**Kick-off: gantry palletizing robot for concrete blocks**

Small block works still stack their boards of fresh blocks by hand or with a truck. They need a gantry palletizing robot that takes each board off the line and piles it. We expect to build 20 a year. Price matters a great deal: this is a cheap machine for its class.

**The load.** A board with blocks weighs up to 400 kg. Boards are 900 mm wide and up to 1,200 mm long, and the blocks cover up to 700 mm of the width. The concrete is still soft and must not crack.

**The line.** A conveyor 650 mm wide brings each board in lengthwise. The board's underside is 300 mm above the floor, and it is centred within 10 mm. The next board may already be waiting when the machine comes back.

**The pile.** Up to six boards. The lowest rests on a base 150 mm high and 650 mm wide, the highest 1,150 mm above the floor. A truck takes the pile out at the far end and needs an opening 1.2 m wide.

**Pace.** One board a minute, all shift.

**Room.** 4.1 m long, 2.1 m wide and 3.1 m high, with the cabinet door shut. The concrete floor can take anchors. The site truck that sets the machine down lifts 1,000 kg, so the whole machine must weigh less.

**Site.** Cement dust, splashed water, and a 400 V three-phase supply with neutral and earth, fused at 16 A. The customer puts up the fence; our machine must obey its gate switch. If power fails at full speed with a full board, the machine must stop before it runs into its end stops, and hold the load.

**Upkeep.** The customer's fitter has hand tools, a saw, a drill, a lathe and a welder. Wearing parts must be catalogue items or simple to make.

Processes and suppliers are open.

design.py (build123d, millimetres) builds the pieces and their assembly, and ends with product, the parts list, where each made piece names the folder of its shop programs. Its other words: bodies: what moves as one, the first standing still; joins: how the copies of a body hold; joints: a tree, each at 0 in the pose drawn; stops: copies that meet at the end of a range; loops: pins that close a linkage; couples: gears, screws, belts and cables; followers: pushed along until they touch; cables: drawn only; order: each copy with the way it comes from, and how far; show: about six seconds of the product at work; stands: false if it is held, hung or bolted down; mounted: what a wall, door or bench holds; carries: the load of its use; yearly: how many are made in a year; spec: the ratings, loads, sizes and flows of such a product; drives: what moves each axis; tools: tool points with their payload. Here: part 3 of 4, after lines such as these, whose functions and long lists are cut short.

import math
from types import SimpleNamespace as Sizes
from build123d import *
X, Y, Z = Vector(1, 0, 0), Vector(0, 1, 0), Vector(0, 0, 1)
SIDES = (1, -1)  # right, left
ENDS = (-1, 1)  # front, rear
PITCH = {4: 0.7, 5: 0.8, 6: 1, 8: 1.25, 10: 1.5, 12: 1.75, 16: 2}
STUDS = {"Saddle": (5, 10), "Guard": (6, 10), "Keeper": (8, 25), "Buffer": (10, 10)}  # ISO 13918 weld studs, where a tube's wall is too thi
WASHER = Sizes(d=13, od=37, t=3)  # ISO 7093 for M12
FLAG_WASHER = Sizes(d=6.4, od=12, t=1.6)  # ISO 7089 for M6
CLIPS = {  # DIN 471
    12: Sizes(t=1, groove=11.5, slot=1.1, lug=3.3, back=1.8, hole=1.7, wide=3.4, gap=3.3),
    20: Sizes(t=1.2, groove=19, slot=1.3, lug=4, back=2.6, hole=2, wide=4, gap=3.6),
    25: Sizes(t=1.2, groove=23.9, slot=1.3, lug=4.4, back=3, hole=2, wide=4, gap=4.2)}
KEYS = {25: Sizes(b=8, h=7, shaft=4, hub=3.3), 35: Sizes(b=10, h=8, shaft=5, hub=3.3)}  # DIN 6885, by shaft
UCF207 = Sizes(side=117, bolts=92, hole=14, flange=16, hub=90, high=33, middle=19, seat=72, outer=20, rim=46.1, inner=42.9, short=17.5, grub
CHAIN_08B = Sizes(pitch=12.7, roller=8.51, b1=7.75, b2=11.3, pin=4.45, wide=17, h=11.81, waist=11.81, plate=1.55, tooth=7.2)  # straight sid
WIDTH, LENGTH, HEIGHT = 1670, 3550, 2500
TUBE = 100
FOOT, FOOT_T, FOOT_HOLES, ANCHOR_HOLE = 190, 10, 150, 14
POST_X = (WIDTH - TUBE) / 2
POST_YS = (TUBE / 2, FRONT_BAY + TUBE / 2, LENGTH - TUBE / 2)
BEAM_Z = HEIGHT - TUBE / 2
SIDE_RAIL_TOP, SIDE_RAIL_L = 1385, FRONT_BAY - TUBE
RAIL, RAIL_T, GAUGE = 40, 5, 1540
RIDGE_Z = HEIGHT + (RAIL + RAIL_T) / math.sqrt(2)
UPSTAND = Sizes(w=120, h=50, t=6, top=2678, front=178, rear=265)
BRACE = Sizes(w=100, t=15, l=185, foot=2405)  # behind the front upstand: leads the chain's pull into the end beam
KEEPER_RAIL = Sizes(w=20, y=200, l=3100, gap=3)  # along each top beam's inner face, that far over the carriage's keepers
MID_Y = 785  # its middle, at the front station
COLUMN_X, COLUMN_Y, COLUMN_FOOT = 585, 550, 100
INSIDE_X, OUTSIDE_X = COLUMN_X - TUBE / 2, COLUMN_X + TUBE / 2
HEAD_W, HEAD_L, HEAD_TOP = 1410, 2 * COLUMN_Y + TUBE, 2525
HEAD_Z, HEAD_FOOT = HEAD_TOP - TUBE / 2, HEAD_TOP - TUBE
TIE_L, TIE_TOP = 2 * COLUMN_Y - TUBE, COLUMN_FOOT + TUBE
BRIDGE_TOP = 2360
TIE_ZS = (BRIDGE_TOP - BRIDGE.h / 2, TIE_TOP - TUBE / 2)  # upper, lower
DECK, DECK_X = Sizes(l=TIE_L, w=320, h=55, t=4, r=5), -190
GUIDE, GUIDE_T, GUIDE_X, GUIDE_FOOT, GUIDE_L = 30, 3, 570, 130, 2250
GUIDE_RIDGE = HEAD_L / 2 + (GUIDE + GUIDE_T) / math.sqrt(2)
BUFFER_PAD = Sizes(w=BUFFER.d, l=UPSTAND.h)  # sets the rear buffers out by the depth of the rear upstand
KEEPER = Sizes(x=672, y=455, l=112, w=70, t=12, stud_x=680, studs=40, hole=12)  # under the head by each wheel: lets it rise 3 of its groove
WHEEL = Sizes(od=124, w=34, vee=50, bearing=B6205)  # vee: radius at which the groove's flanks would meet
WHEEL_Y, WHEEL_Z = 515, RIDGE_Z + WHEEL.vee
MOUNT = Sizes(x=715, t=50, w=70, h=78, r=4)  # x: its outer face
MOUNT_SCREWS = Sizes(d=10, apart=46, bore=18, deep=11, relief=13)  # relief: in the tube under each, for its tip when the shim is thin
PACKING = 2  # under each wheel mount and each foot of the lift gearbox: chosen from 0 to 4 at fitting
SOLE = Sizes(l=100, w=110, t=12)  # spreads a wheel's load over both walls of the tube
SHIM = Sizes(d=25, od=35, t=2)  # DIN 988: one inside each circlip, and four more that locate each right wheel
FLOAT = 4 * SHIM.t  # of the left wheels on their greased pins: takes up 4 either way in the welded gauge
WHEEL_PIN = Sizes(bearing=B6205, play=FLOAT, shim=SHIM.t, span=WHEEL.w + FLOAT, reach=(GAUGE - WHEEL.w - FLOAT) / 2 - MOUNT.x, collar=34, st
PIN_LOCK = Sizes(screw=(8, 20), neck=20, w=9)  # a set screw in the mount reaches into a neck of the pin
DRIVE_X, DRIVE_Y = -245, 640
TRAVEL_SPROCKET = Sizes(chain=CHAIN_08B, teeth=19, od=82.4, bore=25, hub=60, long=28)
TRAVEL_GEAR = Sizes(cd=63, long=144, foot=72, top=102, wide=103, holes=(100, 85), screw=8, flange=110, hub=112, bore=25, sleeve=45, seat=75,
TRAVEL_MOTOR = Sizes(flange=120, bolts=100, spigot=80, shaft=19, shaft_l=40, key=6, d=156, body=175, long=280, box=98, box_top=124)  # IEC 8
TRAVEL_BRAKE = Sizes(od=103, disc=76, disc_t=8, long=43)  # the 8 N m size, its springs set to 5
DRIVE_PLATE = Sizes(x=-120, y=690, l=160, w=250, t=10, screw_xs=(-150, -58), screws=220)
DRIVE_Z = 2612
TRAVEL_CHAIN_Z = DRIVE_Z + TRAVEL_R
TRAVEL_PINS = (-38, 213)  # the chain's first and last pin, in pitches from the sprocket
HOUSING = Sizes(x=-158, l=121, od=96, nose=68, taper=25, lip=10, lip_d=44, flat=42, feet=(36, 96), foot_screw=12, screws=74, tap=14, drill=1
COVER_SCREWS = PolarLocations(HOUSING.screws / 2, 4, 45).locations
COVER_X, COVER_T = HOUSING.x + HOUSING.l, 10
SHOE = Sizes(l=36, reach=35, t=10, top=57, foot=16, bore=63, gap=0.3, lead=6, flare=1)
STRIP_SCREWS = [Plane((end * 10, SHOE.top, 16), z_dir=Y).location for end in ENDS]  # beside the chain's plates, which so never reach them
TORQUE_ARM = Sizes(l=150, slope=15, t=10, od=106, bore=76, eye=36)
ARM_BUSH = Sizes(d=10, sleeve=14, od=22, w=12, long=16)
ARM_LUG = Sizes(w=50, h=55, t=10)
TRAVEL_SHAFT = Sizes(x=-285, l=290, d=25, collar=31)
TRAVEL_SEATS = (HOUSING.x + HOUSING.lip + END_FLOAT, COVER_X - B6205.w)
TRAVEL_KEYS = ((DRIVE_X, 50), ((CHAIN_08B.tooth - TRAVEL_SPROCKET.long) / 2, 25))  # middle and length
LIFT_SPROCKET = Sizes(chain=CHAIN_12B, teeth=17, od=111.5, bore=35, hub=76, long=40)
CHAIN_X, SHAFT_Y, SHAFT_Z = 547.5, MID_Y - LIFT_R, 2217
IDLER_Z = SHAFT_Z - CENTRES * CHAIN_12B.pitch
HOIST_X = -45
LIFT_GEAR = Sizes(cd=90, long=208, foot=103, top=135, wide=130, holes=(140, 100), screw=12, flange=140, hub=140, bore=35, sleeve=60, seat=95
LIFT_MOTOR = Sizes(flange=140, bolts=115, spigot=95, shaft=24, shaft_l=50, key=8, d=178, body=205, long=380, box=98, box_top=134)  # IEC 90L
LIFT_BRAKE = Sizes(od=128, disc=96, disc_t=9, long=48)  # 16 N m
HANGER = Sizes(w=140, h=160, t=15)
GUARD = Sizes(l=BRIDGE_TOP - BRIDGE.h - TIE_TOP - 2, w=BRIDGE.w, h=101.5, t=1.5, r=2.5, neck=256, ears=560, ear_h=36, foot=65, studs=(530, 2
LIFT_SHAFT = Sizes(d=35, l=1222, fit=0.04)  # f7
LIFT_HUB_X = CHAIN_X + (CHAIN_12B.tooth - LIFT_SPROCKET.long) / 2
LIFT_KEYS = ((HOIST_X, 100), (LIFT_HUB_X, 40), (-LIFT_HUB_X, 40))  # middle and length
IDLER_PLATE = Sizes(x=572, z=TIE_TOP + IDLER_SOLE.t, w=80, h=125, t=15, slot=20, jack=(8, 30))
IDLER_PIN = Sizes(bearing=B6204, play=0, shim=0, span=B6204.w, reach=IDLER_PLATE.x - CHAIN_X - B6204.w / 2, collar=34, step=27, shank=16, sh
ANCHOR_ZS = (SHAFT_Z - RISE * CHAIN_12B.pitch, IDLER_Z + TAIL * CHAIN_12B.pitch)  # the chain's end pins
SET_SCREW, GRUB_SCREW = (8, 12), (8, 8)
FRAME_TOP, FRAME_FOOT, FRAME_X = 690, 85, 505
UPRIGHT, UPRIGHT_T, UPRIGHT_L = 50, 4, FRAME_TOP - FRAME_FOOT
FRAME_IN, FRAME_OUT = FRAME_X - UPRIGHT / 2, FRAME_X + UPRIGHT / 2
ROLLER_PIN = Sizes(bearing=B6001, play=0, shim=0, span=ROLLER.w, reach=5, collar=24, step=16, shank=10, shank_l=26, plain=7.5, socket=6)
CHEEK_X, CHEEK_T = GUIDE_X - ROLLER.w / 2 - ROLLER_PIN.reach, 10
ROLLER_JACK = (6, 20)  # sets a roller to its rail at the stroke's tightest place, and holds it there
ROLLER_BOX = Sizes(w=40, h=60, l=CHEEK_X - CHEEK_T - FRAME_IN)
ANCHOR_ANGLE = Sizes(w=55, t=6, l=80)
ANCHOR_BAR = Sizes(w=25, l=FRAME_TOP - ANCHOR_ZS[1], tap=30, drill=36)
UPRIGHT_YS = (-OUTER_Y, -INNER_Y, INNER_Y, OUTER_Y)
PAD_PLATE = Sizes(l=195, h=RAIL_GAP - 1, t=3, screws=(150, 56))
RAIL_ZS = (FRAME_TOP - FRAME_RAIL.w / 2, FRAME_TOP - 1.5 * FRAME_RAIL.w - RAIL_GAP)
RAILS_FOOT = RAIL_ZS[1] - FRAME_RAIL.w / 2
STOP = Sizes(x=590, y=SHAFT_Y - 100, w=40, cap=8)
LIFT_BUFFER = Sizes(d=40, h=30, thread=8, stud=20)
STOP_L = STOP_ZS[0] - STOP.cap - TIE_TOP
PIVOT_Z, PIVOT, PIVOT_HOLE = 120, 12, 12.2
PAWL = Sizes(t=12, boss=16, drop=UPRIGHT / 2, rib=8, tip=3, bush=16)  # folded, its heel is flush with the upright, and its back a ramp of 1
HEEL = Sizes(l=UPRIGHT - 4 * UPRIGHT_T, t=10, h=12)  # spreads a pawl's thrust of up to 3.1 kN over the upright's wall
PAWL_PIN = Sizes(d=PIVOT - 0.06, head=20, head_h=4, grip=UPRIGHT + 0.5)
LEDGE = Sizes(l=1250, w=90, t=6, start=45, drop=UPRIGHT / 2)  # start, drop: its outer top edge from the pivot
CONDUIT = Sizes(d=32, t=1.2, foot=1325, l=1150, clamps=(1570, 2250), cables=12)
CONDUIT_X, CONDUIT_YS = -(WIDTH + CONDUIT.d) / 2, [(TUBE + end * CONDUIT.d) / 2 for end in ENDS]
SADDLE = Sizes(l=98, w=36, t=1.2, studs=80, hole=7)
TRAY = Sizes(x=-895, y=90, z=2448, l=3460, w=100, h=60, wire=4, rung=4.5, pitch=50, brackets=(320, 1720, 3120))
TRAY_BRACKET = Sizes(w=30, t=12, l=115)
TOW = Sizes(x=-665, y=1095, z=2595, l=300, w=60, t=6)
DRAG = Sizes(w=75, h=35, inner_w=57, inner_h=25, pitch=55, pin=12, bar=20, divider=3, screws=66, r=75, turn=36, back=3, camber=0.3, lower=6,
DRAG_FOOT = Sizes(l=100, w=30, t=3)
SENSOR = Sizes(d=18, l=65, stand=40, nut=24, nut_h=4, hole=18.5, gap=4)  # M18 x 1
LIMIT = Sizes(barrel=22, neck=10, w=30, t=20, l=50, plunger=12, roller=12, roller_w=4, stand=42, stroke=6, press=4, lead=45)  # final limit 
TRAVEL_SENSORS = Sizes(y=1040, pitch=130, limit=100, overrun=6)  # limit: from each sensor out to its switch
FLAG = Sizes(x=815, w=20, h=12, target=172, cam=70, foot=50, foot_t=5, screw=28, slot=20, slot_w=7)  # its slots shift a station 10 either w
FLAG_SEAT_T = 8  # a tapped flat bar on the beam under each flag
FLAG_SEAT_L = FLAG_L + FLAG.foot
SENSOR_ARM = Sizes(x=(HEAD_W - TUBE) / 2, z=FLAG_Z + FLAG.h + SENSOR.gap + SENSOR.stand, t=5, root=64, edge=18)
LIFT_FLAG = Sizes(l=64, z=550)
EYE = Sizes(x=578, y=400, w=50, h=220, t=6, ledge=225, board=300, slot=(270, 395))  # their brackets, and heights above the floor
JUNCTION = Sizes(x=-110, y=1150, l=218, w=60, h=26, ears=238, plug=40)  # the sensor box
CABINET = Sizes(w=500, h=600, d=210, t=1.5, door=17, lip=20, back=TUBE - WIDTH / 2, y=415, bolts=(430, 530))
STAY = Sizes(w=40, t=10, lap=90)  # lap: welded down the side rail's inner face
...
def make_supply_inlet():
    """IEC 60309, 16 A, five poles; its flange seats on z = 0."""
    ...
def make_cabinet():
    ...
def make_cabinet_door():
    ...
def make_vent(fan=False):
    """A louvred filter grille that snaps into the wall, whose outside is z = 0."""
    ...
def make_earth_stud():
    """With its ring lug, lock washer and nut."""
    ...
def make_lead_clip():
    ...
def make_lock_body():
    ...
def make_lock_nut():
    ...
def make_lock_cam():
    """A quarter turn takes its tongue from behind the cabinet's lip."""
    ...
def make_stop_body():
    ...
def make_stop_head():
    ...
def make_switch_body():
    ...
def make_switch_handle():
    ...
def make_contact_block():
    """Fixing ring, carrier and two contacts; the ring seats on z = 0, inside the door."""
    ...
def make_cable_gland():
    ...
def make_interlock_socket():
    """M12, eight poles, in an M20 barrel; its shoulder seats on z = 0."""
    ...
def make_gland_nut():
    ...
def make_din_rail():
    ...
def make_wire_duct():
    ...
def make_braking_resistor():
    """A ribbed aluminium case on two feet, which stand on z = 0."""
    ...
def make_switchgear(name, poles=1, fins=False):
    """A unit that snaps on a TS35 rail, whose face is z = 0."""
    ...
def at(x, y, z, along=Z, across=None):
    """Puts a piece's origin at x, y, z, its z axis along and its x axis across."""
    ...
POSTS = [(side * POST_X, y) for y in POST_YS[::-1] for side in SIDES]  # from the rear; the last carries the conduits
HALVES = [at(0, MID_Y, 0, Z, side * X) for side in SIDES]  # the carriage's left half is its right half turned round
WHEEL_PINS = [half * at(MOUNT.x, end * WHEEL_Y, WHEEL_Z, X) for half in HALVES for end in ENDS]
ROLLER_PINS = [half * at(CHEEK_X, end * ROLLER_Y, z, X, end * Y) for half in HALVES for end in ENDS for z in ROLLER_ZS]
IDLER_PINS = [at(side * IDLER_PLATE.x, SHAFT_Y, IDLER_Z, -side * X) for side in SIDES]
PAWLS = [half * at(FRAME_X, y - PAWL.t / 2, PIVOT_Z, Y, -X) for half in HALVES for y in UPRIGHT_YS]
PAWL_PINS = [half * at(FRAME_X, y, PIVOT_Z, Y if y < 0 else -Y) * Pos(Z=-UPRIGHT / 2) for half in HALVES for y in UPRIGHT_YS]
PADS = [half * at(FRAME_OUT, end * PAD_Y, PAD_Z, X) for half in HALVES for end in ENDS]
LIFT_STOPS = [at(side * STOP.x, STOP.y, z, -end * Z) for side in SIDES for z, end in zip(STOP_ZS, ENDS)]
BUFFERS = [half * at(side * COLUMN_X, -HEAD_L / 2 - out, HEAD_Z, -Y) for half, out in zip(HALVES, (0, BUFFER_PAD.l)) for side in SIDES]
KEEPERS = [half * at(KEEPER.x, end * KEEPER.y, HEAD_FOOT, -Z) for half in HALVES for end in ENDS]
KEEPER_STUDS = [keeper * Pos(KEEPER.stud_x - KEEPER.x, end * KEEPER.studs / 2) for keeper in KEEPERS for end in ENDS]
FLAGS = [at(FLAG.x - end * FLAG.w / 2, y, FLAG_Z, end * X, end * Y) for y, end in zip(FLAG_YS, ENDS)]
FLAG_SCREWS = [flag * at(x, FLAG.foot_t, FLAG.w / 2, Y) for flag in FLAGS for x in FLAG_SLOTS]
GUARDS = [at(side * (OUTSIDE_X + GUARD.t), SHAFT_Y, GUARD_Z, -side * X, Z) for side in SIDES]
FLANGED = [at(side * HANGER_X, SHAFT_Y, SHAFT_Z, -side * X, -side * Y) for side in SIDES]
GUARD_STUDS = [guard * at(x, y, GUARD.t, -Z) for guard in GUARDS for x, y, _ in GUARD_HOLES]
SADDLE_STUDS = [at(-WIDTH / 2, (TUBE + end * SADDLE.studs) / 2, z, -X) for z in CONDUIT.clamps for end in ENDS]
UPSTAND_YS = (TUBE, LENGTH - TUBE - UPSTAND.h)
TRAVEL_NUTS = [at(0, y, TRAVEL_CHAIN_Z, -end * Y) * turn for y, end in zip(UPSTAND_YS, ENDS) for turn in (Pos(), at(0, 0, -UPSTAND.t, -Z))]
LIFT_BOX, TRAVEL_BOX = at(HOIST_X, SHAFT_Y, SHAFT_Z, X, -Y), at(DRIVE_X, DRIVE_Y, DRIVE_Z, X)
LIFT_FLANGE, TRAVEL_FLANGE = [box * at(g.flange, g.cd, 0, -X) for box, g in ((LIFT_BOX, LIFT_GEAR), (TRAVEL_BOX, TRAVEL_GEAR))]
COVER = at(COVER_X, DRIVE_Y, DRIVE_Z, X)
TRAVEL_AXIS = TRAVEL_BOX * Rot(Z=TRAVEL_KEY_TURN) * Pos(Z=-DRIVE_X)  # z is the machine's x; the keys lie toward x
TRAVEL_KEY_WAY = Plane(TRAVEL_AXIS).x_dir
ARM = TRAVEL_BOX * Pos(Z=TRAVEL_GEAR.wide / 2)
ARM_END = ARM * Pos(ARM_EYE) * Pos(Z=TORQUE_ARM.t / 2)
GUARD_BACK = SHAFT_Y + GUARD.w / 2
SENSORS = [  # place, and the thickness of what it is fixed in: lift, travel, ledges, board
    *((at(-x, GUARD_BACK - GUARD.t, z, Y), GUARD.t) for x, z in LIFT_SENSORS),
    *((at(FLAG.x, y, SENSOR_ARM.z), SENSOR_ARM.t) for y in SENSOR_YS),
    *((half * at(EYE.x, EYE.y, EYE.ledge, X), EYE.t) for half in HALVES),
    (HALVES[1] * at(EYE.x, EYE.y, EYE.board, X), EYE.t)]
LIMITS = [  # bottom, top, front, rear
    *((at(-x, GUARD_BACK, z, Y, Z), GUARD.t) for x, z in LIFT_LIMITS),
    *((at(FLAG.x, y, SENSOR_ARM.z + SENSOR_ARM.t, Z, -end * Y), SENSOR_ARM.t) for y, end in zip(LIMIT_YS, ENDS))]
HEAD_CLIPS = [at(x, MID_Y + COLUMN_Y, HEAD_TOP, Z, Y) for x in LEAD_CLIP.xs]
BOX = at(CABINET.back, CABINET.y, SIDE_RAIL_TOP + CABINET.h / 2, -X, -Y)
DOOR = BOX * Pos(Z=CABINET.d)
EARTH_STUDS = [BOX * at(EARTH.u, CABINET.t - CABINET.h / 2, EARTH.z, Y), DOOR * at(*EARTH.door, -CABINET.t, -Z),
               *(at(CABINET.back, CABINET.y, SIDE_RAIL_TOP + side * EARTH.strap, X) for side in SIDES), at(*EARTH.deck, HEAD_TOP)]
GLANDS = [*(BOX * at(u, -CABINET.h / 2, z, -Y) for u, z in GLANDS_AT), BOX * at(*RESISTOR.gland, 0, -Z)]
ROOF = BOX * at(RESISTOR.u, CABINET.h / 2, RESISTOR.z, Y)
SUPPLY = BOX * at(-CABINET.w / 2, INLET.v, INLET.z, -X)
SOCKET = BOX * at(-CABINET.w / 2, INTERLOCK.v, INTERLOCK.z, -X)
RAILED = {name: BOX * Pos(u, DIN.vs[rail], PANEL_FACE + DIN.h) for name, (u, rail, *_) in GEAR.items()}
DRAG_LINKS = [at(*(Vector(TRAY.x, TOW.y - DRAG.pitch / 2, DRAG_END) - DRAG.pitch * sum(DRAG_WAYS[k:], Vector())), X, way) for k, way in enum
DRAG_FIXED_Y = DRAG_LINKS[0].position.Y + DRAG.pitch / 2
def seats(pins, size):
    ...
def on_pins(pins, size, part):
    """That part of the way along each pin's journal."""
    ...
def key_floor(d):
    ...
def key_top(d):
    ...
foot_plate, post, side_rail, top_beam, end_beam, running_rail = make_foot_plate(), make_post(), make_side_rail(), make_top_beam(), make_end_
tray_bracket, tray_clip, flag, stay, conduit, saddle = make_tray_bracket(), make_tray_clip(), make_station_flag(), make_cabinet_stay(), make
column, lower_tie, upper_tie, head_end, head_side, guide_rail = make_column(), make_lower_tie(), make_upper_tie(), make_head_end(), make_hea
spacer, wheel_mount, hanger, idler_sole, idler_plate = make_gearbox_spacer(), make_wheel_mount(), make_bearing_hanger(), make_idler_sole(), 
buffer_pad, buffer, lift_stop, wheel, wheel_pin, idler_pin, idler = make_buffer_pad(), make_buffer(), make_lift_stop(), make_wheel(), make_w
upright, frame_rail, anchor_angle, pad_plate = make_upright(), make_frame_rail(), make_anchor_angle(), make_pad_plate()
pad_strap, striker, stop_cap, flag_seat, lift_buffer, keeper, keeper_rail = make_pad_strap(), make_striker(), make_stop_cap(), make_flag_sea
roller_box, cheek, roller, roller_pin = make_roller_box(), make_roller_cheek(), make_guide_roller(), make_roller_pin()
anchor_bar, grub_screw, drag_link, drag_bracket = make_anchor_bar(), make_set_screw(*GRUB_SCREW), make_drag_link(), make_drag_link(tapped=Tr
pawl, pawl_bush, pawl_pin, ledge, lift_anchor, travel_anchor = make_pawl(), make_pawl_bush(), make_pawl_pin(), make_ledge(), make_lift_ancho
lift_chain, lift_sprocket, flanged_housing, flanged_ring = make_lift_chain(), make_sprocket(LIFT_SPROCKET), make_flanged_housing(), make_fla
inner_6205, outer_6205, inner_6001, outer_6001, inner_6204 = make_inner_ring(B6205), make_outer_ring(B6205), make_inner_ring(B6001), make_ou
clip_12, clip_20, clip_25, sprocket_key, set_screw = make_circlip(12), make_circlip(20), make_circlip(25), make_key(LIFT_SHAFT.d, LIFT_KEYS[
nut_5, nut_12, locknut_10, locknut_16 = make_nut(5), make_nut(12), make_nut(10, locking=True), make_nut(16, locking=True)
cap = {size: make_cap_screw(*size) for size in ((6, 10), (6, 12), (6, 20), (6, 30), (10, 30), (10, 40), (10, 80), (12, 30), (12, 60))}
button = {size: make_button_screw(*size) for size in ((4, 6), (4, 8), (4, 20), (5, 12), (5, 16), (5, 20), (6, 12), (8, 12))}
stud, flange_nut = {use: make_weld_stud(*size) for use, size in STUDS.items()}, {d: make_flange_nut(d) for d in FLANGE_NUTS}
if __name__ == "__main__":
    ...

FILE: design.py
    clinch_nut, washer, flag_washer, shim, pin_screw, heel_block = make_clinch_nut(), make_washer(WASHER), make_washer(FLAG_WASHER), make_washer(SHIM), make_set_screw(*PIN_LOCK.screw), make_heel_block()
    sole, conduit_bush, lead_clip, earth_stud = make_mount_sole(), make_conduit_bush(), make_lead_clip(), make_earth_stud()
    mount_block, mount_shim, gearbox_shim, roller_jack, idler_jack = make_mount_block(), make_mount_shim(), make_gearbox_shim(), make_set_screw(*ROLLER_JACK), make_set_screw(*IDLER_PLATE.jack)
    sensor_bracket, limit_switch, limit_plunger, brake_relay = make_sensor_bracket(), make_limit_switch(), make_limit_plunger(), make_switchgear("lift brake", 2)
    sensor, sensor_nut, gland, gland_nut, din_rail, duct = make_sensor(), make_sensor_nut(), make_cable_gland(), make_gland_nut(), make_din_rail(), make_wire_duct()
    switch_body, switch_handle, contact_block, contactor = make_switch_body(), make_switch_handle(), make_contact_block(), make_switchgear("k1", 5)

    assembly = Compound(children=[
        *[at(x, y, 0) * foot_plate for x, y in POSTS],  # Foot plate
        *[at(x, y, FOOT_T) * post for x, y in POSTS],  # Post
        *[at(side * POST_X, TUBE, SIDE_RAIL_TOP - TUBE / 2, Y) * side_rail for side in SIDES],  # Side rail
        *[at(side * POST_X, LENGTH / 2, BEAM_Z, Y, side * X) * top_beam for side in SIDES],  # Top beam
        *[at(0, y, BEAM_Z, X, end * Y) * end_beam for y, end in zip(POST_YS[::2], ENDS)],  # End beam
        *[at(side * GAUGE / 2, 0, RIDGE_Z, Y, X - Z) * running_rail for side in SIDES],  # Running rail
        *[at(side * (POST_X - (TUBE + KEEPER_RAIL.w) / 2), KEEPER_RAIL.y, HEAD_FOOT + KEEPER_RAIL.gap + KEEPER_RAIL.w / 2, Y) * keeper_rail for side in SIDES],  # Keeper rail
        at(0, UPSTAND_YS[0], UPSTAND.top - UPSTAND.front, Z, -X) * make_front_upstand(),  # Front upstand-1
        at(0, UPSTAND_YS[1], UPSTAND.top - UPSTAND.rear) * make_rear_upstand(),  # Rear upstand-1
        at(0, TUBE + BRACE.t / 2, BRACE.foot) * make_upstand_brace(),  # Upstand brace-1
        *[at(TRAY_BRACKET_X, y, TRAY.z - TRAY_BRACKET.t) * tray_bracket for y in TRAY.brackets],  # Tray bracket
        *[place * flag for place in FLAGS],  # Station flag
        *[place * at(FLAG_SEAT_L / 2, -FLAG_SEAT_T, FLAG.w / 2, Y) * flag_seat for place in FLAGS],  # Flag seat
        *[place * flag_washer for place in FLAG_SCREWS],  # Flag washer
        *[place * Pos(Z=FLAG_WASHER.t) * cap[6, 12] for place in FLAG_SCREWS],  # Flag screw
        *[BOX * at(end * CABINET.bolts[0] / 2, -STAY.lap / 2, -STAY.t, Z, Y) * stay for end in ENDS],  # Cabinet stay

        *[half * at(COLUMN_X, end * COLUMN_Y, COLUMN_FOOT) * column for half in HALVES for end in ENDS],  # Column
        *[at(side * COLUMN_X, MID_Y - TIE_L / 2, TIE_ZS[1], Y, side * X) * lower_tie for side in SIDES],  # Lower tie
        *[at(side * COLUMN_X, MID_Y - TIE_L / 2, TIE_ZS[0], Y, side * X) * upper_tie for side in SIDES],  # Upper tie
        *[half * at(0, -COLUMN_Y, HEAD_Z, X, -Y) * head_end for half in HALVES],  # Head end
        *[half * at((HEAD_W - TUBE) / 2, 0, HEAD_Z, Y) * head_side for half in HALVES],  # Head side
        *[half * at(GUIDE_X, end * GUIDE_RIDGE, GUIDE_FOOT, Z, -end * (X + Y)) * guide_rail for half in HALVES for end in ENDS],  # Guide rail
        at(0, SHAFT_Y, BRIDGE_TOP, -Z) * make_bridge(),  # Bridge-1
        *[at(HOIST_X, SHAFT_Y + end * LIFT_GEAR.holes[0] / 2, SHAFT_Z + LIFT_GEAR.foot + PACKING) * spacer for end in ENDS],  # Gearbox spacer
        *[at(x, SHAFT_Y + y, SHAFT_Z + LIFT_GEAR.foot, Z, X if x > HOIST_X else -X) * gearbox_shim for x, y in HOIST_BOLTS],  # Gearbox shim
        at(DECK_X, MID_Y, HEAD_TOP, -Z, Y) * make_deck(),  # Deck-1
        at(DRIVE_PLATE.x, DRIVE_PLATE.y, HEAD_TOP) * make_drive_plate(),  # Drive plate-1
        at(ARM_END.position.X + ARM_BUSH.long / 2, ARM_END.position.Y, ARM_LUG_Z, X) * make_arm_lug(),  # Arm lug-1
        *[at(x, y, HEAD_TOP + DRIVE_PLATE.t) * cap[10, 30] for x, y in PLATE_BOLTS],  # Drive plate screw
        *[at(x, y, HEAD_TOP - DECK.t, -Z) * locknut_10 for x, y in PLATE_BOLTS],  # Drive plate nut
        *[pin * at(0, HEAD_TOP - WHEEL_Z, -SOLE.w / 2, Y) * sole for pin in WHEEL_PINS],  # Mount sole
        *[pin * at(0, HEAD_TOP + SOLE.t - WHEEL_Z, -MOUNT.t - UPRIGHT / 2, Y) * mount_block for pin in WHEEL_PINS],  # Mount block
        *[pin * at(0, HEAD_TOP + SOLE.t - WHEEL_Z, -MOUNT.t / 2, Y) * mount_shim for pin in WHEEL_PINS],  # Mount shim
        *[pin * Pos(Z=-MOUNT.t / 2) * wheel_mount for pin in WHEEL_PINS],  # Wheel mount
        *[pin * at(x, MOUNT_TOP - MOUNT_SCREWS.deep, -MOUNT.t / 2, Y) * cap[10, 80] for pin in WHEEL_PINS for x in MOUNT_XS],  # Mount screw
        *[place * keeper for place in KEEPERS],  # Keeper
        *[place * stud["Keeper"] for place in KEEPER_STUDS],  # Keeper stud
        *[place * Pos(Z=KEEPER.t) * flange_nut[8] for place in KEEPER_STUDS],  # Keeper nut
        *[place * Pos(Z=-HANGER.t) * hanger for place in FLANGED],  # Bearing hanger
        *[at(side * COLUMN_X, SHAFT_Y, TIE_TOP, Z, Y) * idler_sole for side in SIDES],  # Idler sole
        *[at(side * IDLER_PLATE.x, SHAFT_Y, IDLER_PLATE.z, side * X, side * Y) * idler_plate for side in SIDES],  # Idler plate
        *[place * Pos(Z=-BUFFER_PAD.l) * buffer_pad for place in BUFFERS[2:]],  # Buffer pad
        *[place * stud["Buffer"] for place in BUFFERS],  # Buffer stud
        *[place * buffer for place in BUFFERS],  # Buffer
        *[place * Pos(Z=-STOP.cap - STOP_L) * lift_stop for place in LIFT_STOPS],  # Lift stop
        *[place * Pos(Z=-STOP.cap) * stop_cap for place in LIFT_STOPS],  # Stop cap
        *[place * lift_buffer for place in LIFT_STOPS],  # Lift buffer
        at(TOW.x, TOW.y, HEAD_TOP) * make_tow_post(),  # Tow post-1
        at(TOW_ARM_X, TOW.y, TOW.z) * make_tow_arm(),  # Tow arm-1
        at(SENSOR_ARM.x, TRAVEL_SENSORS.y, HEAD_TOP) * make_sensor_post(),  # Sensor post-1
        at(SENSOR_ARM.x, TRAVEL_SENSORS.y, SENSOR_ARM.z) * make_sensor_arm(),  # Sensor arm-1
        *[half * at(EYE.x, EYE.y, TIE_TOP, X) * sensor_bracket for half in HALVES],  # Sensor bracket

        *[pin * wheel_pin for pin in WHEEL_PINS],  # Wheel pin
        *[pin * at(0, PIN_LOCK.neck / 2 + PIN_LOCK.screw[1], -MOUNT.t / 2, Y) * pin_screw for pin in WHEEL_PINS],  # Pin screw
        *[place * wheel for place in on_pins(WHEEL_PINS, WHEEL_PIN, 0.5)],  # Wheel

        *[place * inner_6205 for place in seats(WHEEL_PINS, WHEEL_PIN)],  # Wheel bearing inner ring
        *[place * outer_6205 for place in seats(WHEEL_PINS, WHEEL_PIN)],  # Wheel bearing outer ring
        *[place * shim for place in on_pins(WHEEL_PINS, WHEEL_PIN, 1)],  # Support washer
        *[place * Pos(Z=z + k * SHIM.t) * shim for place in on_pins(WHEEL_PINS[:2], WHEEL_PIN, 0) for z in (0, WHEEL.w + FLOAT / 2) for k in range(2)],  # Support washer
        *[place * Pos(Z=SHIM.t) * clip_25 for place in on_pins(WHEEL_PINS, WHEEL_PIN, 1)],  # Wheel circlip

        TRAVEL_BOX * make_gearbox_housing(TRAVEL_GEAR, TRAVEL_MOTOR),  # Travel gearbox-1
        TRAVEL_BOX * make_gearbox_bearings(TRAVEL_GEAR),  # Travel gearbox bearings-1
        TRAVEL_BOX * make_gearbox_seals(TRAVEL_GEAR),  # Travel gearbox seals-1
        TRAVEL_BOX * make_worm_wheel(TRAVEL_GEAR),  # Travel worm wheel-1
        TRAVEL_FLANGE * make_worm(TRAVEL_GEAR, TRAVEL_MOTOR),  # Travel worm-1
        TRAVEL_FLANGE * make_motor_housing(TRAVEL_MOTOR),  # Travel motor-1
        TRAVEL_FLANGE * make_motor_stator(TRAVEL_MOTOR),  # Travel stator-1
        TRAVEL_FLANGE * make_motor_rotor(TRAVEL_MOTOR, TRAVEL_BRAKE),  # Travel rotor-1
        TRAVEL_FLANGE * make_motor_cowl(TRAVEL_MOTOR),  # Travel motor cowl-1
        TRAVEL_FLANGE * Pos(Z=-TRAVEL_MOTOR.body) * make_motor_brake(TRAVEL_MOTOR, TRAVEL_BRAKE),  # Travel brake-1
        ARM * make_torque_arm(),  # Torque arm-1
        *[ARM * Pos(place + TORQUE_ARM.t * Z) * cap[6, 20] for place in ARM_SCREWS],  # Travel gearbox screw
        ARM_END * make_arm_bush(),  # Arm bush-1
        ARM_END * make_arm_bush_sleeve(),  # Arm bush sleeve-1
        ARM_END * Pos(Z=ARM_BUSH.long / 2 + ARM_LUG.t) * cap[10, 40],  # Arm screw-1
        ARM_END * at(0, 0, -ARM_BUSH.long / 2, -Z) * locknut_10,  # Arm nut-1
        at(HOUSING.x + sum(HOUSING.feet) / 2, DRIVE_Y, HEAD_TOP + DRIVE_PLATE.t) * make_housing_riser(),  # Housing riser-1
        at(HOUSING.x, DRIVE_Y, DRIVE_Z, X) * make_bearing_housing(),  # Bearing housing-1
        *[at(x, y, HEAD_TOP, -Z) * cap[12, 60] for x, y in HOUSING_BOLTS],  # Housing screw
        TRAVEL_AXIS * Pos(Z=TRAVEL_SHAFT.x) * make_travel_shaft(),  # Travel shaft-1
        *[at(x, DRIVE_Y, DRIVE_Z, X) * inner_6205 for x in TRAVEL_SEATS],  # Shaft bearing inner ring
        *[at(x, DRIVE_Y, DRIVE_Z, X) * outer_6205 for x in TRAVEL_SEATS],  # Shaft bearing outer ring
        TRAVEL_AXIS * at(key_floor(TRAVEL_SHAFT.d), 0, TRAVEL_KEYS[0][0], X, Z) * make_key(TRAVEL_SHAFT.d, TRAVEL_KEYS[0][1]),  # Travel gearbox key-1
        TRAVEL_AXIS * at(key_floor(TRAVEL_SHAFT.d), 0, TRAVEL_KEYS[1][0], X, Z) * make_key(TRAVEL_SHAFT.d, TRAVEL_KEYS[1][1]),  # Travel sprocket key-1
        COVER * make_housing_cover(),  # Housing cover-1
        *[COVER * Pos(Z=COVER_T) * place * cap[6, 20] for place in COVER_SCREWS[2:]],  # Cover screw
        COVER * Pos(Z=COVER_T) * make_chain_shoe(),  # Chain shoe-1
        COVER * Pos(Z=COVER_T) * make_wear_strip(),  # Wear strip-1
        *[COVER * Pos(Z=COVER_T) * place * button[5, 12] for place in STRIP_SCREWS],  # Strip screw
        *[COVER * Pos(Z=COVER_T + SHOE.t) * place * cap[6, 30] for place in COVER_SCREWS[:2]],  # Shoe screw
        at(0, DRIVE_Y, DRIVE_Z, -X, TRAVEL_KEY_WAY) * make_sprocket(TRAVEL_SPROCKET),  # Travel sprocket-1
        TRAVEL_AXIS * at(key_top(TRAVEL_SHAFT.d) + SET_SCREW[1], 0, TRAVEL_KEYS[1][0], X) * set_screw,  # Set screw-1
        at(0, DRIVE_Y, TRAVEL_CHAIN_Z, X) * make_travel_chain(),  # Travel chain-1
        *[at(0, DRIVE_Y + pin * CHAIN_08B.pitch, TRAVEL_CHAIN_Z, -end * Y) * travel_anchor for pin, end in zip(TRAVEL_PINS, ENDS)],  # Travel anchor
        *[place * nut_12 for place in TRAVEL_NUTS],  # Anchor nut

        LIFT_BOX * make_gearbox_housing(LIFT_GEAR, LIFT_MOTOR),  # Lift gearbox-1
        LIFT_BOX * make_gearbox_bearings(LIFT_GEAR),  # Lift gearbox bearings-1
        LIFT_BOX * make_gearbox_seals(LIFT_GEAR),  # Lift gearbox seals-1
        LIFT_BOX * make_worm_wheel(LIFT_GEAR),  # Lift worm wheel-1
        LIFT_FLANGE * make_worm(LIFT_GEAR, LIFT_MOTOR),  # Lift worm-1
        LIFT_FLANGE * make_motor_housing(LIFT_MOTOR),  # Lift motor-1
        LIFT_FLANGE * make_motor_stator(LIFT_MOTOR),  # Lift stator-1
        LIFT_FLANGE * make_motor_rotor(LIFT_MOTOR, LIFT_BRAKE),  # Lift rotor-1
        LIFT_FLANGE * make_motor_cowl(LIFT_MOTOR, encoder=True),  # Lift motor cowl-1
        LIFT_FLANGE * Pos(Z=-LIFT_MOTOR.body) * make_motor_brake(LIFT_MOTOR, LIFT_BRAKE),  # Lift brake-1
        LIFT_FLANGE * Pos(Z=-LIFT_MOTOR.body) * make_motor_encoder(),  # Lift encoder-1
        *[at(x, SHAFT_Y + y, BRIDGE_TOP) * washer for x, y in HOIST_BOLTS],  # Lift gearbox washer
        *[at(x, SHAFT_Y + y, BRIDGE_TOP + WASHER.t) * cap[12, 60] for x, y in HOIST_BOLTS],  # Lift gearbox screw
        at(0, SHAFT_Y, SHAFT_Z, X) * make_lift_shaft(),  # Lift shaft-1
        at(HOIST_X, SHAFT_Y + key_floor(LIFT_SHAFT.d), SHAFT_Z, Y) * make_key(LIFT_SHAFT.d, LIFT_KEYS[0][1]),  # Lift gearbox key-1
        *[at(side * LIFT_HUB_X, SHAFT_Y + key_floor(LIFT_SHAFT.d), SHAFT_Z, Y) * sprocket_key for side in SIDES],  # Lift sprocket key
        *[at(side * CHAIN_X, SHAFT_Y, SHAFT_Z, -side * X) * lift_sprocket for side in SIDES],  # Lift sprocket
        *[at(side * LIFT_HUB_X, SHAFT_Y + key_top(LIFT_SHAFT.d) + SET_SCREW[1], SHAFT_Z, Y) * set_screw for side in SIDES],  # Set screw
        *[place * flanged_housing for place in FLANGED],  # Flanged bearing
        *[place * flanged_ring for place in FLANGED],  # Flanged bearing inner ring
        *[place * at(*(UCF207.grub * Z + ((LIFT_SHAFT.d - LIFT_SHAFT.fit) / 2 + GRUB_SCREW[1]) * way), way, Z) * grub_screw for place in FLANGED for way in GRUB_WAYS],  # Grub screw
        *[place * Pos(x, y, UCF207.flange) * cap[12, 30] for place in FLANGED for x, y in corners(UCF207.bolts, UCF207.bolts)],  # Bearing screw
        *[pin * idler_pin for pin in IDLER_PINS],  # Idler pin
        *[place * idler for place in on_pins(IDLER_PINS, IDLER_PIN, 0.5)],  # Idler sprocket
        *[place * inner_6204 for place in on_pins(IDLER_PINS, IDLER_PIN, 0)],  # Idler inner ring
        *[place * clip_20 for place in on_pins(IDLER_PINS, IDLER_PIN, 1)],  # Idler circlip
        *[pin * at(0, 0, -IDLER_PLATE.t, -Z) * locknut_16 for pin in IDLER_PINS],  # Idler nut
        *[at(side * (IDLER_PLATE.x + IDLER_PLATE.t / 2), SHAFT_Y, IDLER_Z + IDLER_PIN.shank / 2 + IDLER_PLATE.jack[1]) * idler_jack for side in SIDES],  # Idler jack screw
        *[at(side * CHAIN_X, SHAFT_Y, SHAFT_Z, X) * lift_chain for side in SIDES],  # Lift chain
        *[at(side * CHAIN_X, MID_Y, ANCHOR_ZS[0]) * lift_anchor for side in SIDES],  # Lift anchor
        *[at(side * CHAIN_X, MID_Y, FRAME_TOP) * nut_12 for side in SIDES],  # Jam nut
        GUARDS[0] * make_chain_guard(),  # Chain guard-1
        GUARDS[1] * make_sensor_guard(),  # Sensor guard-1
        *[place * stud["Guard"] for place in GUARD_STUDS],  # Guard stud
        *[place * Pos(Z=GUARD.t) * flange_nut[6] for place in GUARD_STUDS],  # Guard nut

        *[half * at(FRAME_X, y, FRAME_FOOT) * upright for half in HALVES for y in UPRIGHT_YS],  # Upright
        *[half * at(FRAME_OUT - UPRIGHT_T - HEEL.t / 2, y - HEEL.l / 2, PIVOT_Z - PAWL.drop + HEEL.h / 2, Y) * heel_block for half in HALVES for y in UPRIGHT_YS],  # Heel block
        *[half * at(FRAME_OUT, y + UPRIGHT / 2, z, Y, -Z) * frame_rail for half in HALVES for y in UPRIGHT_YS[::2] for z in RAIL_ZS],  # Frame rail
        *[half * at(FRAME_IN, end * ANCHOR_ANGLE.l / 2, z, -end * Y) * anchor_angle for half in HALVES for end, z in zip(ENDS, (FRAME_TOP, RAILS_FOOT))],  # Anchor angle
        *[half * at(CHAIN_X, 0, ANCHOR_ZS[1]) * anchor_bar for half in HALVES],  # Anchor bar
        at(ANCHOR_BAR.w / 2 - CHAIN_X, MID_Y + ANCHOR_BAR.w, LIFT_FLAG.z, -X) * make_lift_flag(),  # Lift flag-1
        at(-INSIDE_X - LIFT_FLAG.l, GUARD_BACK - LIMIT.stand + LIMIT.press, LIFT_FLAG.z, -X, Z) * make_lift_cam(),  # Lift cam-1
        *[place * Pos(Z=-PAD_PLATE.t) * pad_plate for place in PADS],  # Pad plate
        *[place * Pos(end * PAD_PLATE.screws[0] / 2, 0) * pad_strap for place in PADS for end in ENDS],  # Pad strap
        *[at(side * FRAME_OUT, STOP.y, RAIL_ZS[0], side * X) * striker for side in SIDES],  # Striker
        *[place * at(x, y, -PAD_PLATE.t, -Z) * cap[6, 10] for place in PADS for x, y in corners(*PAD_PLATE.screws)],  # Pad screw
        *[pin * Pos(Z=-CHEEK_T - ROLLER_BOX.l) * roller_box for pin in ROLLER_PINS],  # Roller box
        *[pin * Pos(Z=-CHEEK_T) * cheek for pin in ROLLER_PINS],  # Roller cheek
        *[pin * roller_pin for pin in ROLLER_PINS],  # Roller pin
        *[pin * at(0, 0, -CHEEK_T, -Z) * locknut_10 for pin in ROLLER_PINS],  # Roller nut
        *[pin * at(ROLLER_PIN.shank / 2 + ROLLER_JACK[1], 0, -CHEEK_T / 2, X) * roller_jack for pin in ROLLER_PINS],  # Roller jack screw
        *[place * roller for place in on_pins(ROLLER_PINS, ROLLER_PIN, 0.5)],  # Guide roller
        *[place * inner_6001 for place in seats(ROLLER_PINS, ROLLER_PIN)],  # Roller bearing inner ring
        *[place * outer_6001 for place in seats(ROLLER_PINS, ROLLER_PIN)],  # Roller bearing outer ring
        *[place * clip_12 for place in on_pins(ROLLER_PINS, ROLLER_PIN, 1)],  # Roller circlip
        *[place * pawl for place in PAWLS],  # Pawl
        *[place * pawl_bush for place in PAWLS],  # Pawl bush
        *[place * pawl_pin for place in PAWL_PINS],  # Pawl pin
        *[place * Pos(Z=PAWL_PIN.grip) * clip_12 for place in PAWL_PINS],  # Pawl circlip
        *[half * at(FRAME_X - LEDGE.start - LEDGE.w / 2, -LEDGE.l / 2, PIVOT_Z - LEDGE.drop - LEDGE.t / 2, Y) * ledge for half in HALVES],  # Ledge

        *[place * sensor for place, _ in SENSORS[:4]],  # Proximity sensor
        *[place * sensor for place, _ in SENSORS[4:6]],  # Ledge sensor
        SENSORS[-1][0] * sensor,  # Board sensor-1
        *[place * Pos(Z=t) * sensor_nut for place, t in SENSORS],  # Sensor nut
        *[place * limit_switch for place, _ in LIMITS],  # Limit switch
        *[place * limit_plunger for place, _ in LIMITS],  # Limit plunger
        *[place * at(0, 0, -t, -Z) * sensor_nut for place, t in LIMITS],  # Sensor nut
        at(JUNCTION.x, JUNCTION.y, HEAD_TOP) * make_sensor_box(),  # Sensor box-1
        *[at(JUNCTION.x, JUNCTION.y + end * JUNCTION.ears / 2, HEAD_TOP + EAR_T) * button[4, 8] for end in ENDS],  # Box screw
        at(TRAY.x, TRAY.y, TRAY.z) * make_cable_tray(),  # Cable tray-1
        *[at(TRAY.x, y, TRAY.z + TRAY.wire) * tray_clip for y in TRAY.brackets],  # Tray clip
        *[at(TRAY.x, y, TRAY.z - TRAY_BRACKET.t, -Z) * button[4, 20] for y in TRAY.brackets],  # Tray screw
        *[place * drag_bracket for place in (DRAG_LINKS[0], DRAG_LINKS[-1])],  # Drag chain bracket
        *[place * drag_link for place in DRAG_LINKS[1:-1]],  # Drag chain link
        at(TRAY.x, DRAG_FIXED_Y, TRAY.z - DRAG_FOOT.t) * make_drag_chain_foot(),  # Drag chain foot-1
        *[at(TRAY.x + side * DRAG.screws / 2, DRAG_FIXED_Y, TRAY.z - DRAG_FOOT.t, -Z) * button[5, 20] for side in SIDES],  # Foot screw
        *[at(TRAY.x + side * DRAG.screws / 2, TOW.y, TOW.z, -Z) * button[5, 16] for side in SIDES],  # Tow screw
        *[at(CONDUIT_X, y, CONDUIT.foot) * conduit for y in CONDUIT_YS],  # Conduit
        *[at(CONDUIT_X, y, z, way) * conduit_bush for z, way in ((CONDUIT.foot, -Z), (CONDUIT.foot + CONDUIT.l, Z)) for y in CONDUIT_YS],  # Conduit bush
        *[at(-WIDTH / 2, TUBE / 2, z, Z, Y) * saddle for z in CONDUIT.clamps],  # Conduit saddle
        *[place * stud["Saddle"] for place in SADDLE_STUDS],  # Saddle stud
        *[place * Pos(Z=SADDLE.t) * flange_nut[5] for place in SADDLE_STUDS],  # Saddle nut

        BOX * make_cabinet(),  # Cabinet-1
        BOX * make_cabinet_door(),  # Cabinet door-1
        *[BOX * Pos(u, v, CABINET.t) * button[8, 12] for u, v in corners(*CABINET.bolts)],  # Cabinet screw
        BOX * at(-CABINET.w / 2, VENT.vs[0], VENT.z, -X, Z) * make_vent(fan=True),  # Filter fan-1
        BOX * at(-CABINET.w / 2, VENT.vs[1], VENT.z, -X, Z) * make_vent(),  # Outlet filter-1
        *[place * earth_stud for place in EARTH_STUDS],  # Earth stud
        *[at(LEAD_CLIP.x, GUARD_BACK, z, Y) * lead_clip for z in LEAD_CLIP.zs],  # Lead clip
        *[DOOR * at(LEAD_CLIP.u, v, -CABINET.t, -Z) * lead_clip for v in LEAD_CLIP.vs],  # Lead clip
        *[BOX * at(CABINET.w / 2 - CABINET.t, v, LEAD_CLIP.deep, -X, Z) * lead_clip for v in LEAD_CLIP.vs],  # Lead clip
        *[place * lead_clip for place in HEAD_CLIPS],  # Lead clip
        SUPPLY * make_supply_inlet(),  # Supply inlet-1
        *[SUPPLY * Pos(x, y, INLET.t) * button[5, 16] for x, y in corners(INLET.screws, INLET.screws)],  # Inlet screw
        *[SUPPLY * at(x, y, -CABINET.t, -Z) * nut_5 for x, y in corners(INLET.screws, INLET.screws)],  # Inlet nut
        *[place * gland for place in GLANDS],  # Cable gland
        *[place * at(0, 0, -CABINET.t, -Z) * gland_nut for place in (*GLANDS, SOCKET)],  # Gland nut
        SOCKET * make_interlock_socket(),  # Interlock socket-1
        DOOR * Pos(*LOCK_AT) * make_lock_body(),  # Lock body-1
        DOOR * Pos(*LOCK_AT) * make_lock_cam(),  # Lock cam-1
        DOOR * at(*LOCK_AT, -CABINET.t, -Z) * make_lock_nut(),  # Lock nut-1
        DOOR * Pos(*STOP_AT) * make_stop_body(),  # Emergency stop body-1
        DOOR * Pos(*STOP_AT) * make_stop_head(),  # Emergency stop head-1
        DOOR * Pos(*STOP_AT, -CABINET.t) * contact_block,  # Emergency stop contacts-1
        DOOR * Pos(*SWITCHES_AT[0]) * switch_body,  # Mode selector body-1
        DOOR * Pos(*SWITCHES_AT[0]) * switch_handle,  # Mode selector handle-1
        DOOR * Pos(*SWITCHES_AT[0], -CABINET.t) * contact_block,  # Mode selector contacts-1
        *[DOOR * Pos(u, v) * switch_body for u, v in SWITCHES_AT[1:]],  # Selector body
        *[DOOR * Pos(u, v) * switch_handle for u, v in SWITCHES_AT[1:]],  # Selector handle
        *[DOOR * Pos(u, v, -CABINET.t) * contact_block for u, v in SWITCHES_AT[1:]],  # Selector contacts
        BOX * Pos(Z=PANEL.z) * make_mounting_plate(),  # Mounting plate-1
        *[BOX * Pos(u, v, PANEL_FACE) * button[6, 12] for u, v in corners(*PANEL.screws)],  # Plate screw
        *[BOX * Pos(0, v, PANEL_FACE) * din_rail for v in DIN.vs],  # DIN rail
        *[BOX * Pos(DUCT.u, v, PANEL_FACE) * duct for v in DUCT.vs],  # Wire duct
        *[BOX * Pos(u, v, PANEL_FACE + 1) * button[4, 6] for u, v in PANEL_NUTS],  # Rail screw
        *[BOX * at(u, v, PANEL.z, -Z) * clinch_nut for u, v in PANEL_NUTS],  # Clinch nut
        RAILED["main"] * make_switchgear("main", 3),  # Main breaker-1
        RAILED["control"] * make_switchgear("control"),  # Control breaker-1
        RAILED["supply"] * make_switchgear("supply", 3, fins=True),  # Power supply-1
        RAILED["safety"] * make_switchgear("safety", 6),  # Safety relay-1
        RAILED["plc"] * make_switchgear("plc", 20),  # PLC-1
        RAILED["lift"] * make_switchgear("lift", 6, fins=True),  # Lift inverter-1
        RAILED["travel"] * make_switchgear("travel", 6, fins=True),  # Travel inverter-1
        *[RAILED[name] * contactor for name in ("k1", "k2")],  # Contactor
        *[RAILED[name] * brake_relay for name in ("lift brake", "travel brake")],  # Brake relay
        RAILED["terminals"] * make_switchgear("terminals", 40),  # Terminal row-1
        ROOF * make_braking_resistor(),  # Braking resistor-1
        *[ROOF * Pos(end * RESISTOR.screws / 2, 0, RESISTOR.foot) * button[5, 12] for end in ENDS],  # Resistor screw
        *[ROOF * at(end * RESISTOR.screws / 2, 0, -CABINET.t, -Z) * nut_5 for end in ENDS],  # Resistor nut
    ])


# ======== The product

def n(name, first=1, last=None):
    """The names of copies first to last."""
    return [f"{name}-{k}" for k in range(first, (last or first) + 1)]


def nth(k, *pieces):
    """The k-th set of copies of each piece; (piece, count) if a set has several."""
    sets = [(piece, 1) if isinstance(piece, str) else piece for piece in pieces]
    return [copy for name, count in sets for copy in n(name, (k - 1) * count + 1, k * count)]


def joined(how, these, those):
    """Each of these to the one of those, or pair by pair."""
    return [[a, b, how] for a, b in zip(these, those * len(these) if len(those) == 1 else those, strict=True)]


def put(copies, way=None, travel=60):
    return {"put": copies} if way is None else {"put": copies, "from": way, "travel": travel}


def aside(name, steps, way=None, travel=60, path=None):
    """Built on its own, then put in as one."""
    return [{"group": name, "steps": steps}, {"put": ["@" + name], "path": path} if path else put(["@" + name], way, travel)]


def hinge(name, on, place, **more):
    return {"name": name, "type": "hinge", "on": on, "moves": name, "at": place.position, "axis": Plane(place).z_dir, **more}


def made(finish, material, *names):
    return {name: {"folder": name.lower().replace(" ", "_"), "material": material, "finish": finish} for name in names}


def bought(what, material, finish, grams, **more):
    return {"bought": what, "material": material, "finish": finish, "grams": grams, **more}


def thread(male, d, start, end, pitch=None):
    return {"male": male, "d": d, "pitch": pitch or PITCH[d], "from": start, "to": end}


def gearmotor(axis, what, g, kilos):
    feet = [thread(False, g.screw, (x, -g.foot, z), (x, 1.6 * g.screw - g.foot, z)) for x, z in corners(*g.holes)]
    side = [thread(False, g.screw - 2, place + g.wide / 2 * Z, place + (g.wide / 2 - SIDE_TAP) * Z) for place in side_holes(g)]
    parts = (("gearbox", "aluminium A380", "#b9bcbf paint"), ("gearbox bearings", "bearing steel 100Cr6", "steel"), ("gearbox seals", "rubber NBR", "#55585b rubber"),
             ("worm wheel", "phosphor bronze", "steel"), ("worm", "case-hardening steel 16MnCr5", "steel"), ("motor", "aluminium A380", MOTOR_BLUE),
             ("stator", "electrical steel M400-50A", "copper"), ("rotor", "steel C45", "steel"), ("motor cowl", "steel DC01", MOTOR_BLUE))
    return {f"{axis} {part}": bought(what, material, finish, round(1000 * kg), **({"threads": feet + side} if part == "gearbox" else {})) for (part, material, finish), kg in zip(parts, kilos)}


WHITE, BLUE, YELLOW, MOTOR_BLUE, GREY = "#eceded paint", "#0b72c0 paint", "#e2ab14 paint", "#2a6494 paint", "#d3d4cb paint"
STEEL, C45 = "mild steel S235", "steel C45"
LIFT_UNIT = "worm gearbox size 90, 60:1, with IEC 90L brake motor 1.5 kW 1420 rpm 400 V 3.5 A, 16 N m brake 24 V and encoder"
TRAVEL_UNIT = "worm gearbox size 63, 20:1, with IEC 80 brake motor 0.55 kW 1400 rpm 400 V 1.6 A, 5 N m brake 24 V"
FLANGED_UNIT, IDLER_UNIT = "square flanged ball bearing unit, size 207, bore 35", "idler sprocket 12B-1, 17 teeth, with sealed ball bearing, bore 20"
ENCLOSURE, LOCK = "steel wall enclosure 600 x 500 x 210 with hinged door", "quarter-turn cam lock, 22 mm"
RUBBER_BUSH = "rubber-metal bush 10 x 22 x 16"
LIMIT_SWITCH = "limit switch with sprung roller plunger, M18 x 1 head, positive-opening NC contact 24 V 3 A, IP67"
DRAG_CHAIN = "cable drag chain 25 x 57 inside, R75, pitch 55, with dividers, end brackets and their cable grips"
STOP_BUTTON = "emergency stop button 22 mm, 40 mm head, twist release, two NC contacts 3 A"
MODE_SELECTOR, SELECTOR = (f"panel selector switch 22 mm, 3 positions, {action}, two NO contacts 3 A" for action in ("stay-put", "spring return to centre"))
LIFT_GEARMOTOR = {**gearmotor("Lift", LIFT_UNIT, LIFT_GEAR, (5.6, 1.3, 0.1, 4.2, 1.8, 3.2, 7.2, 4.1, 0.8)),
                  "Lift brake": bought(LIFT_UNIT, STEEL, "zinc steel", 2350), "Lift encoder": bought(LIFT_UNIT, "aluminium A380", "black paint", 300)}
TRAVEL_GEARMOTOR = {**gearmotor("Travel", TRAVEL_UNIT, TRAVEL_GEAR, (2.8, 0.7, 0.05, 1.9, 0.75, 2.1, 4.0, 2.5, 0.45)), "Travel brake": bought(TRAVEL_UNIT, STEEL, "zinc steel", 1300)}
SENSOR_THREAD = [thread(True, SENSOR.d, (0, 0, 0), (0, 0, SENSOR.l - SENSOR.stand), 1)]
BARREL_THREAD, RING_THREAD = [thread(True, 22, (0, 0, 0), (0, 0, -13), 1.5)], [thread(False, 22, (0, 0, 0), (0, 0, -13), 1.5)]

SWITCHGEAR = {
    "Main breaker": bought("main switch and circuit breaker, 3 poles, 400 V C16", "PA6", "white plastic", 350),
    "Control breaker": bought("circuit breaker, 1 pole, 230 V C2", "PA6", "white plastic", 120),
    "Power supply": bought("DIN-rail power supply 230 V to 24 V 5 A", "PC", "grey plastic", 450),
    "Safety relay": bought("two-channel safety relay 24 V with manual reset, feedback loop and contacts delayed 0.5 s", "PA6", "yellow plastic", 250),
    "PLC": bought("PLC 24 V, 24 inputs with counter, 16 outputs", "PC", "dark grey plastic", 550),
    "Lift inverter": bought("frequency inverter 400 V 1.5 kW 4.3 A with heat sink, fan, EMC filter, safe torque off and brake chopper", "PC", "dark grey plastic", 1200),
    "Travel inverter": bought("frequency inverter 400 V 0.75 kW 2.6 A with heat sink, fan, EMC filter and safe torque off", "PC", "dark grey plastic", 1000),
    "Contactor": bought("contactor, 3 poles, 400 V 12 A, coil 24 V, with one NO and one NC mirror contact", "PA6", "grey plastic", 330),
    "Brake relay": bought("relay 24 V, 2 contacts 8 A, with socket", "PA6", "blue plastic", 90),
    "Terminal row": bought("row of 40 terminal blocks 4 mm2, with earth terminals", "PA6", "light grey plastic", 400)}


def hub_thread(size):
    z = (size.long - size.chain.tooth) / 2
    return [thread(False, SET_SCREW[0], (size.hub / 2, 0, z), (size.bore / 2 + KEYS[size.bore].hub, 0, z))]


PIECES = {
    **made(WHITE, STEEL, "Foot plate", "Post", "Side rail", "Top beam", "End beam", "Running rail", "Keeper rail", "Front upstand", "Rear upstand", "Upstand brace", "Tray bracket", "Station flag", "Flag seat", "Cabinet stay",
           "Upright", "Heel block", "Frame rail", "Anchor angle", "Anchor bar", "Lift flag", "Lift cam", "Pad plate", "Pad strap", "Striker", "Roller box", "Roller cheek", "Tow post", "Tow arm"),
    **made(BLUE, STEEL, "Column", "Lower tie", "Upper tie", "Head end", "Head side", "Guide rail", "Bridge", "Gearbox spacer", "Deck", "Drive plate", "Arm lug", "Torque arm", "Mount sole", "Mount block", "Wheel mount",
           "Keeper", "Bearing hanger", "Idler sole", "Idler plate", "Buffer pad", "Lift stop", "Stop cap", "Sensor post", "Sensor arm", "Sensor bracket", "Bearing housing", "Housing riser", "Housing cover"),
    **made(YELLOW, STEEL, "Chain guard", "Sensor guard"),
    **made("#707274 paint", STEEL, "Pawl", "Ledge"),
    **made("zinc steel", STEEL, "Conduit", "Tray clip", "Drag chain foot"),
    **made("zinc steel", "galvanised steel DX51D", "Mounting plate", "Mount shim", "Gearbox shim"),
    **made("zinc steel", C45, "Wheel", "Guide roller", "Wheel pin", "Roller pin", "Idler pin", "Pawl pin", "Lift anchor", "Travel anchor"),
    **made("blackened steel", STEEL, "Chain shoe"),
    **made("steel", STEEL, "Wear strip"),
    **made("steel", C45, "Lift shaft", "Travel shaft"),
    **LIFT_GEARMOTOR, **TRAVEL_GEARMOTOR, **SWITCHGEAR,
    **{f"{use} bearing {part} ring": {"bought": f"BEARING {size}"} for use, size in (("Wheel", 6205), ("Shaft", 6205), ("Roller", 6001)) for part in ("inner", "outer")},
    **{f"{use} circlip": bought(f"shaft circlip DIN 471 {d} x {CLIPS[d].t}, groove {CLIPS[d].groove} x {CLIPS[d].slot}", "spring steel", "blackened steel", grams, flexible=True)
       for use, d, grams in (("Wheel", 25, 1.8), ("Idler", 20, 1.3), ("Roller", 12, 0.5), ("Pawl", 12, 0.5))},
    **{f"{use} key": bought(f"parallel key DIN6885 A {KEYS[d].b} x {KEYS[d].h} x {length}, steel C45", C45, "steel", round(KEYS[d].b * KEYS[d].h * length / 135))
       for use, d, (_, length) in (("Lift gearbox", 35, LIFT_KEYS[0]), ("Lift sprocket", 35, LIFT_KEYS[1]), ("Travel gearbox", 25, TRAVEL_KEYS[0]), ("Travel sprocket", 25, TRAVEL_KEYS[1]))},
    **{name: {"bought": what, "finish": "zinc steel"} for name, what in {
        "Travel gearbox screw": "ISO4762 M6x20", "Housing screw": "ISO4762 M12x60", "Cover screw": "ISO4762 M6x20", "Shoe screw": "ISO4762 M6x30", "Strip screw": "ISO7380 M5x12", "Set screw": "ISO4026 M8x12",
        "Arm screw": "ISO4762 M10x40", "Arm nut": "ISO7040 M10", "Mount screw": "ISO4762 M10x80", "Roller jack screw": "ISO4026 M6x20", "Idler jack screw": "ISO4026 M8x30",
        "Resistor screw": "ISO7380 M5x12", "Resistor nut": "ISO4032 M5", "Lift gearbox screw": "ISO4762 M12x60", "Bearing screw": "ISO4762 M12x30", "Pad screw": "ISO4762 M6x10",
        "Pin screw": "ISO4026 M8x20", "Cabinet screw": "ISO7380 M8x12", "Flag screw": "ISO4762 M6x12", "Flag washer": "ISO7089 M6",
        "Box screw": "ISO7380 M4x8", "Tray screw": "ISO7380 M4x20", "Foot screw": "ISO7380 M5x20", "Tow screw": "ISO7380 M5x16", "Clinch nut": "CLINCH M4",
        "Plate screw": "ISO7380 M6x12", "Drive plate screw": "ISO4762 M10x30", "Drive plate nut": "ISO7040 M10", "Grub screw": "ISO4026 M8x8", "Jam nut": "ISO4032 M12",
        "Inlet screw": "ISO7380 M5x16", "Inlet nut": "ISO4032 M5", "Rail screw": "ISO7380 M4x6", "Anchor nut": "ISO4032 M12", "Roller nut": "ISO7040 M10", "Idler nut": "ISO7040 M16"}.items()},
    **{f"{use} stud": bought(f"weld stud M{d} x {length}, ISO 13918, steel 4.8", STEEL, "steel", round(d * d * length / 185, 1), threads=[thread(True, d, 2 * Z, length * Z)])
       for use, (d, length) in STUDS.items()},
    **{f"{use} nut": bought(f"serrated flange nut M{d}, class 8, DIN 6923", "steel", "zinc steel", grams, threads=[thread(False, d, (0, 0, 0), d * Z)])
       for use, d, grams in (("Saddle", 5, 2), ("Guard", 6, 3.8), ("Keeper", 8, 7.5))},
    "Support washer": bought("support washer DIN 988, 25 x 35 x 2", "spring steel", "steel", 7.4),
    "Lift gearbox washer": bought("large washer M12, ISO 7093, 13 x 37 x 3", "steel", "zinc steel", 22),
    "Arm bush": bought(RUBBER_BUSH, "rubber NR", "black rubber", 9),
    "Arm bush sleeve": bought(RUBBER_BUSH, STEEL, "zinc steel", 9),
    "Flanged bearing": bought(FLANGED_UNIT, "cast iron", "#1b2f4a paint", 1284),
    "Flanged bearing inner ring": bought(FLANGED_UNIT, "bearing steel 100Cr6", "steel", 216,
                                         threads=[thread(False, GRUB_SCREW[0], UCF207.grub * Z + UCF207.rim / 2 * way, UCF207.grub * Z + LIFT_SHAFT.d / 2 * way) for way in GRUB_WAYS]),
    "Idler sprocket": bought(IDLER_UNIT, C45, "blackened steel", 650),
    "Idler inner ring": bought(IDLER_UNIT, "bearing steel 100Cr6", "steel", 36),
    "Lift sprocket": bought("sprocket 12B-1, 17 teeth, hardened, bore 35, keyway 10", C45, "blackened steel", 1380, threads=hub_thread(LIFT_SPROCKET)),
    "Travel sprocket": bought("sprocket 08B-1, 19 teeth, hardened, bore 25, keyway 8", C45, "steel", 596, threads=hub_thread(TRAVEL_SPROCKET)),
    "Lift chain": bought("roller chain 12B-1, simplex, 201 pitches with two connecting links, 28.9 kN", "steel", "#3a2c20 paint", 4500),  # bare steel, brown with grease
    "Travel chain": bought("roller chain 08B-1, simplex, straight side plates, 251 pitches with two connecting links, 17.8 kN", "steel", "blackened steel", 2500),
    "Pawl bush": bought("sintered bronze bush 12 x 16 x 12", "sintered bronze", "bronze", 7),
    "Buffer": bought("rubber buffer 50 x 40 with tapped plate M10", "rubber NR", "black rubber", 125, threads=[thread(False, STUDS["Buffer"][0], 1.5 * Z, (STUDS["Buffer"][1] + 1) * Z)]),
    "Lift buffer": bought("rubber buffer 40 x 30 with stud M8 x 20", "rubber NR", "black rubber", 68, threads=[thread(True, LIFT_BUFFER.thread, (0, 0, 0), -LIFT_BUFFER.stud * Z)]),
    "Limit switch": bought(LIMIT_SWITCH, "zinc", "dark grey paint", 150, threads=[thread(True, SENSOR.d, (0, 0, 0), -LIMIT.barrel * Z, 1)]),
    "Limit plunger": bought(LIMIT_SWITCH, "stainless steel 303", "steel", 25),
    "Braking resistor": bought("braking resistor 200 ohm 200 W, aluminium-clad, IP65, with thermal switch", "aluminium 6063-T6", "#3c3a38 paint", 500),
    "Proximity sensor": bought("inductive proximity sensor M18, 8 mm, 24 V PNP, normally closed", "brass C360", "nickel", 60, threads=SENSOR_THREAD),
    "Board sensor": bought("photoelectric sensor M18, diffuse, 400 mm, 24 V PNP", "brass C360", "nickel", 60, threads=SENSOR_THREAD),
    "Ledge sensor": bought("photoelectric sensor M18, background suppressed beyond 120 mm, 24 V PNP", "brass C360", "nickel", 60, threads=SENSOR_THREAD),
    "Sensor nut": bought("sensor nut M18 x 1", "brass C360", "nickel", 8, threads=[thread(False, SENSOR.d, (0, 0, 0), (0, 0, SENSOR.nut_h), 1)]),
    "Sensor box": bought("sensor distribution box, 12 keyed M12 sockets with plugs, freely wired terminals, 24 V 4 A", "PBT-GF30", "black plastic", 550),
    "Supply inlet": bought("panel inlet IEC 60309, 16 A 400 V, 3P+N+E", "PA6", "red plastic", 220),
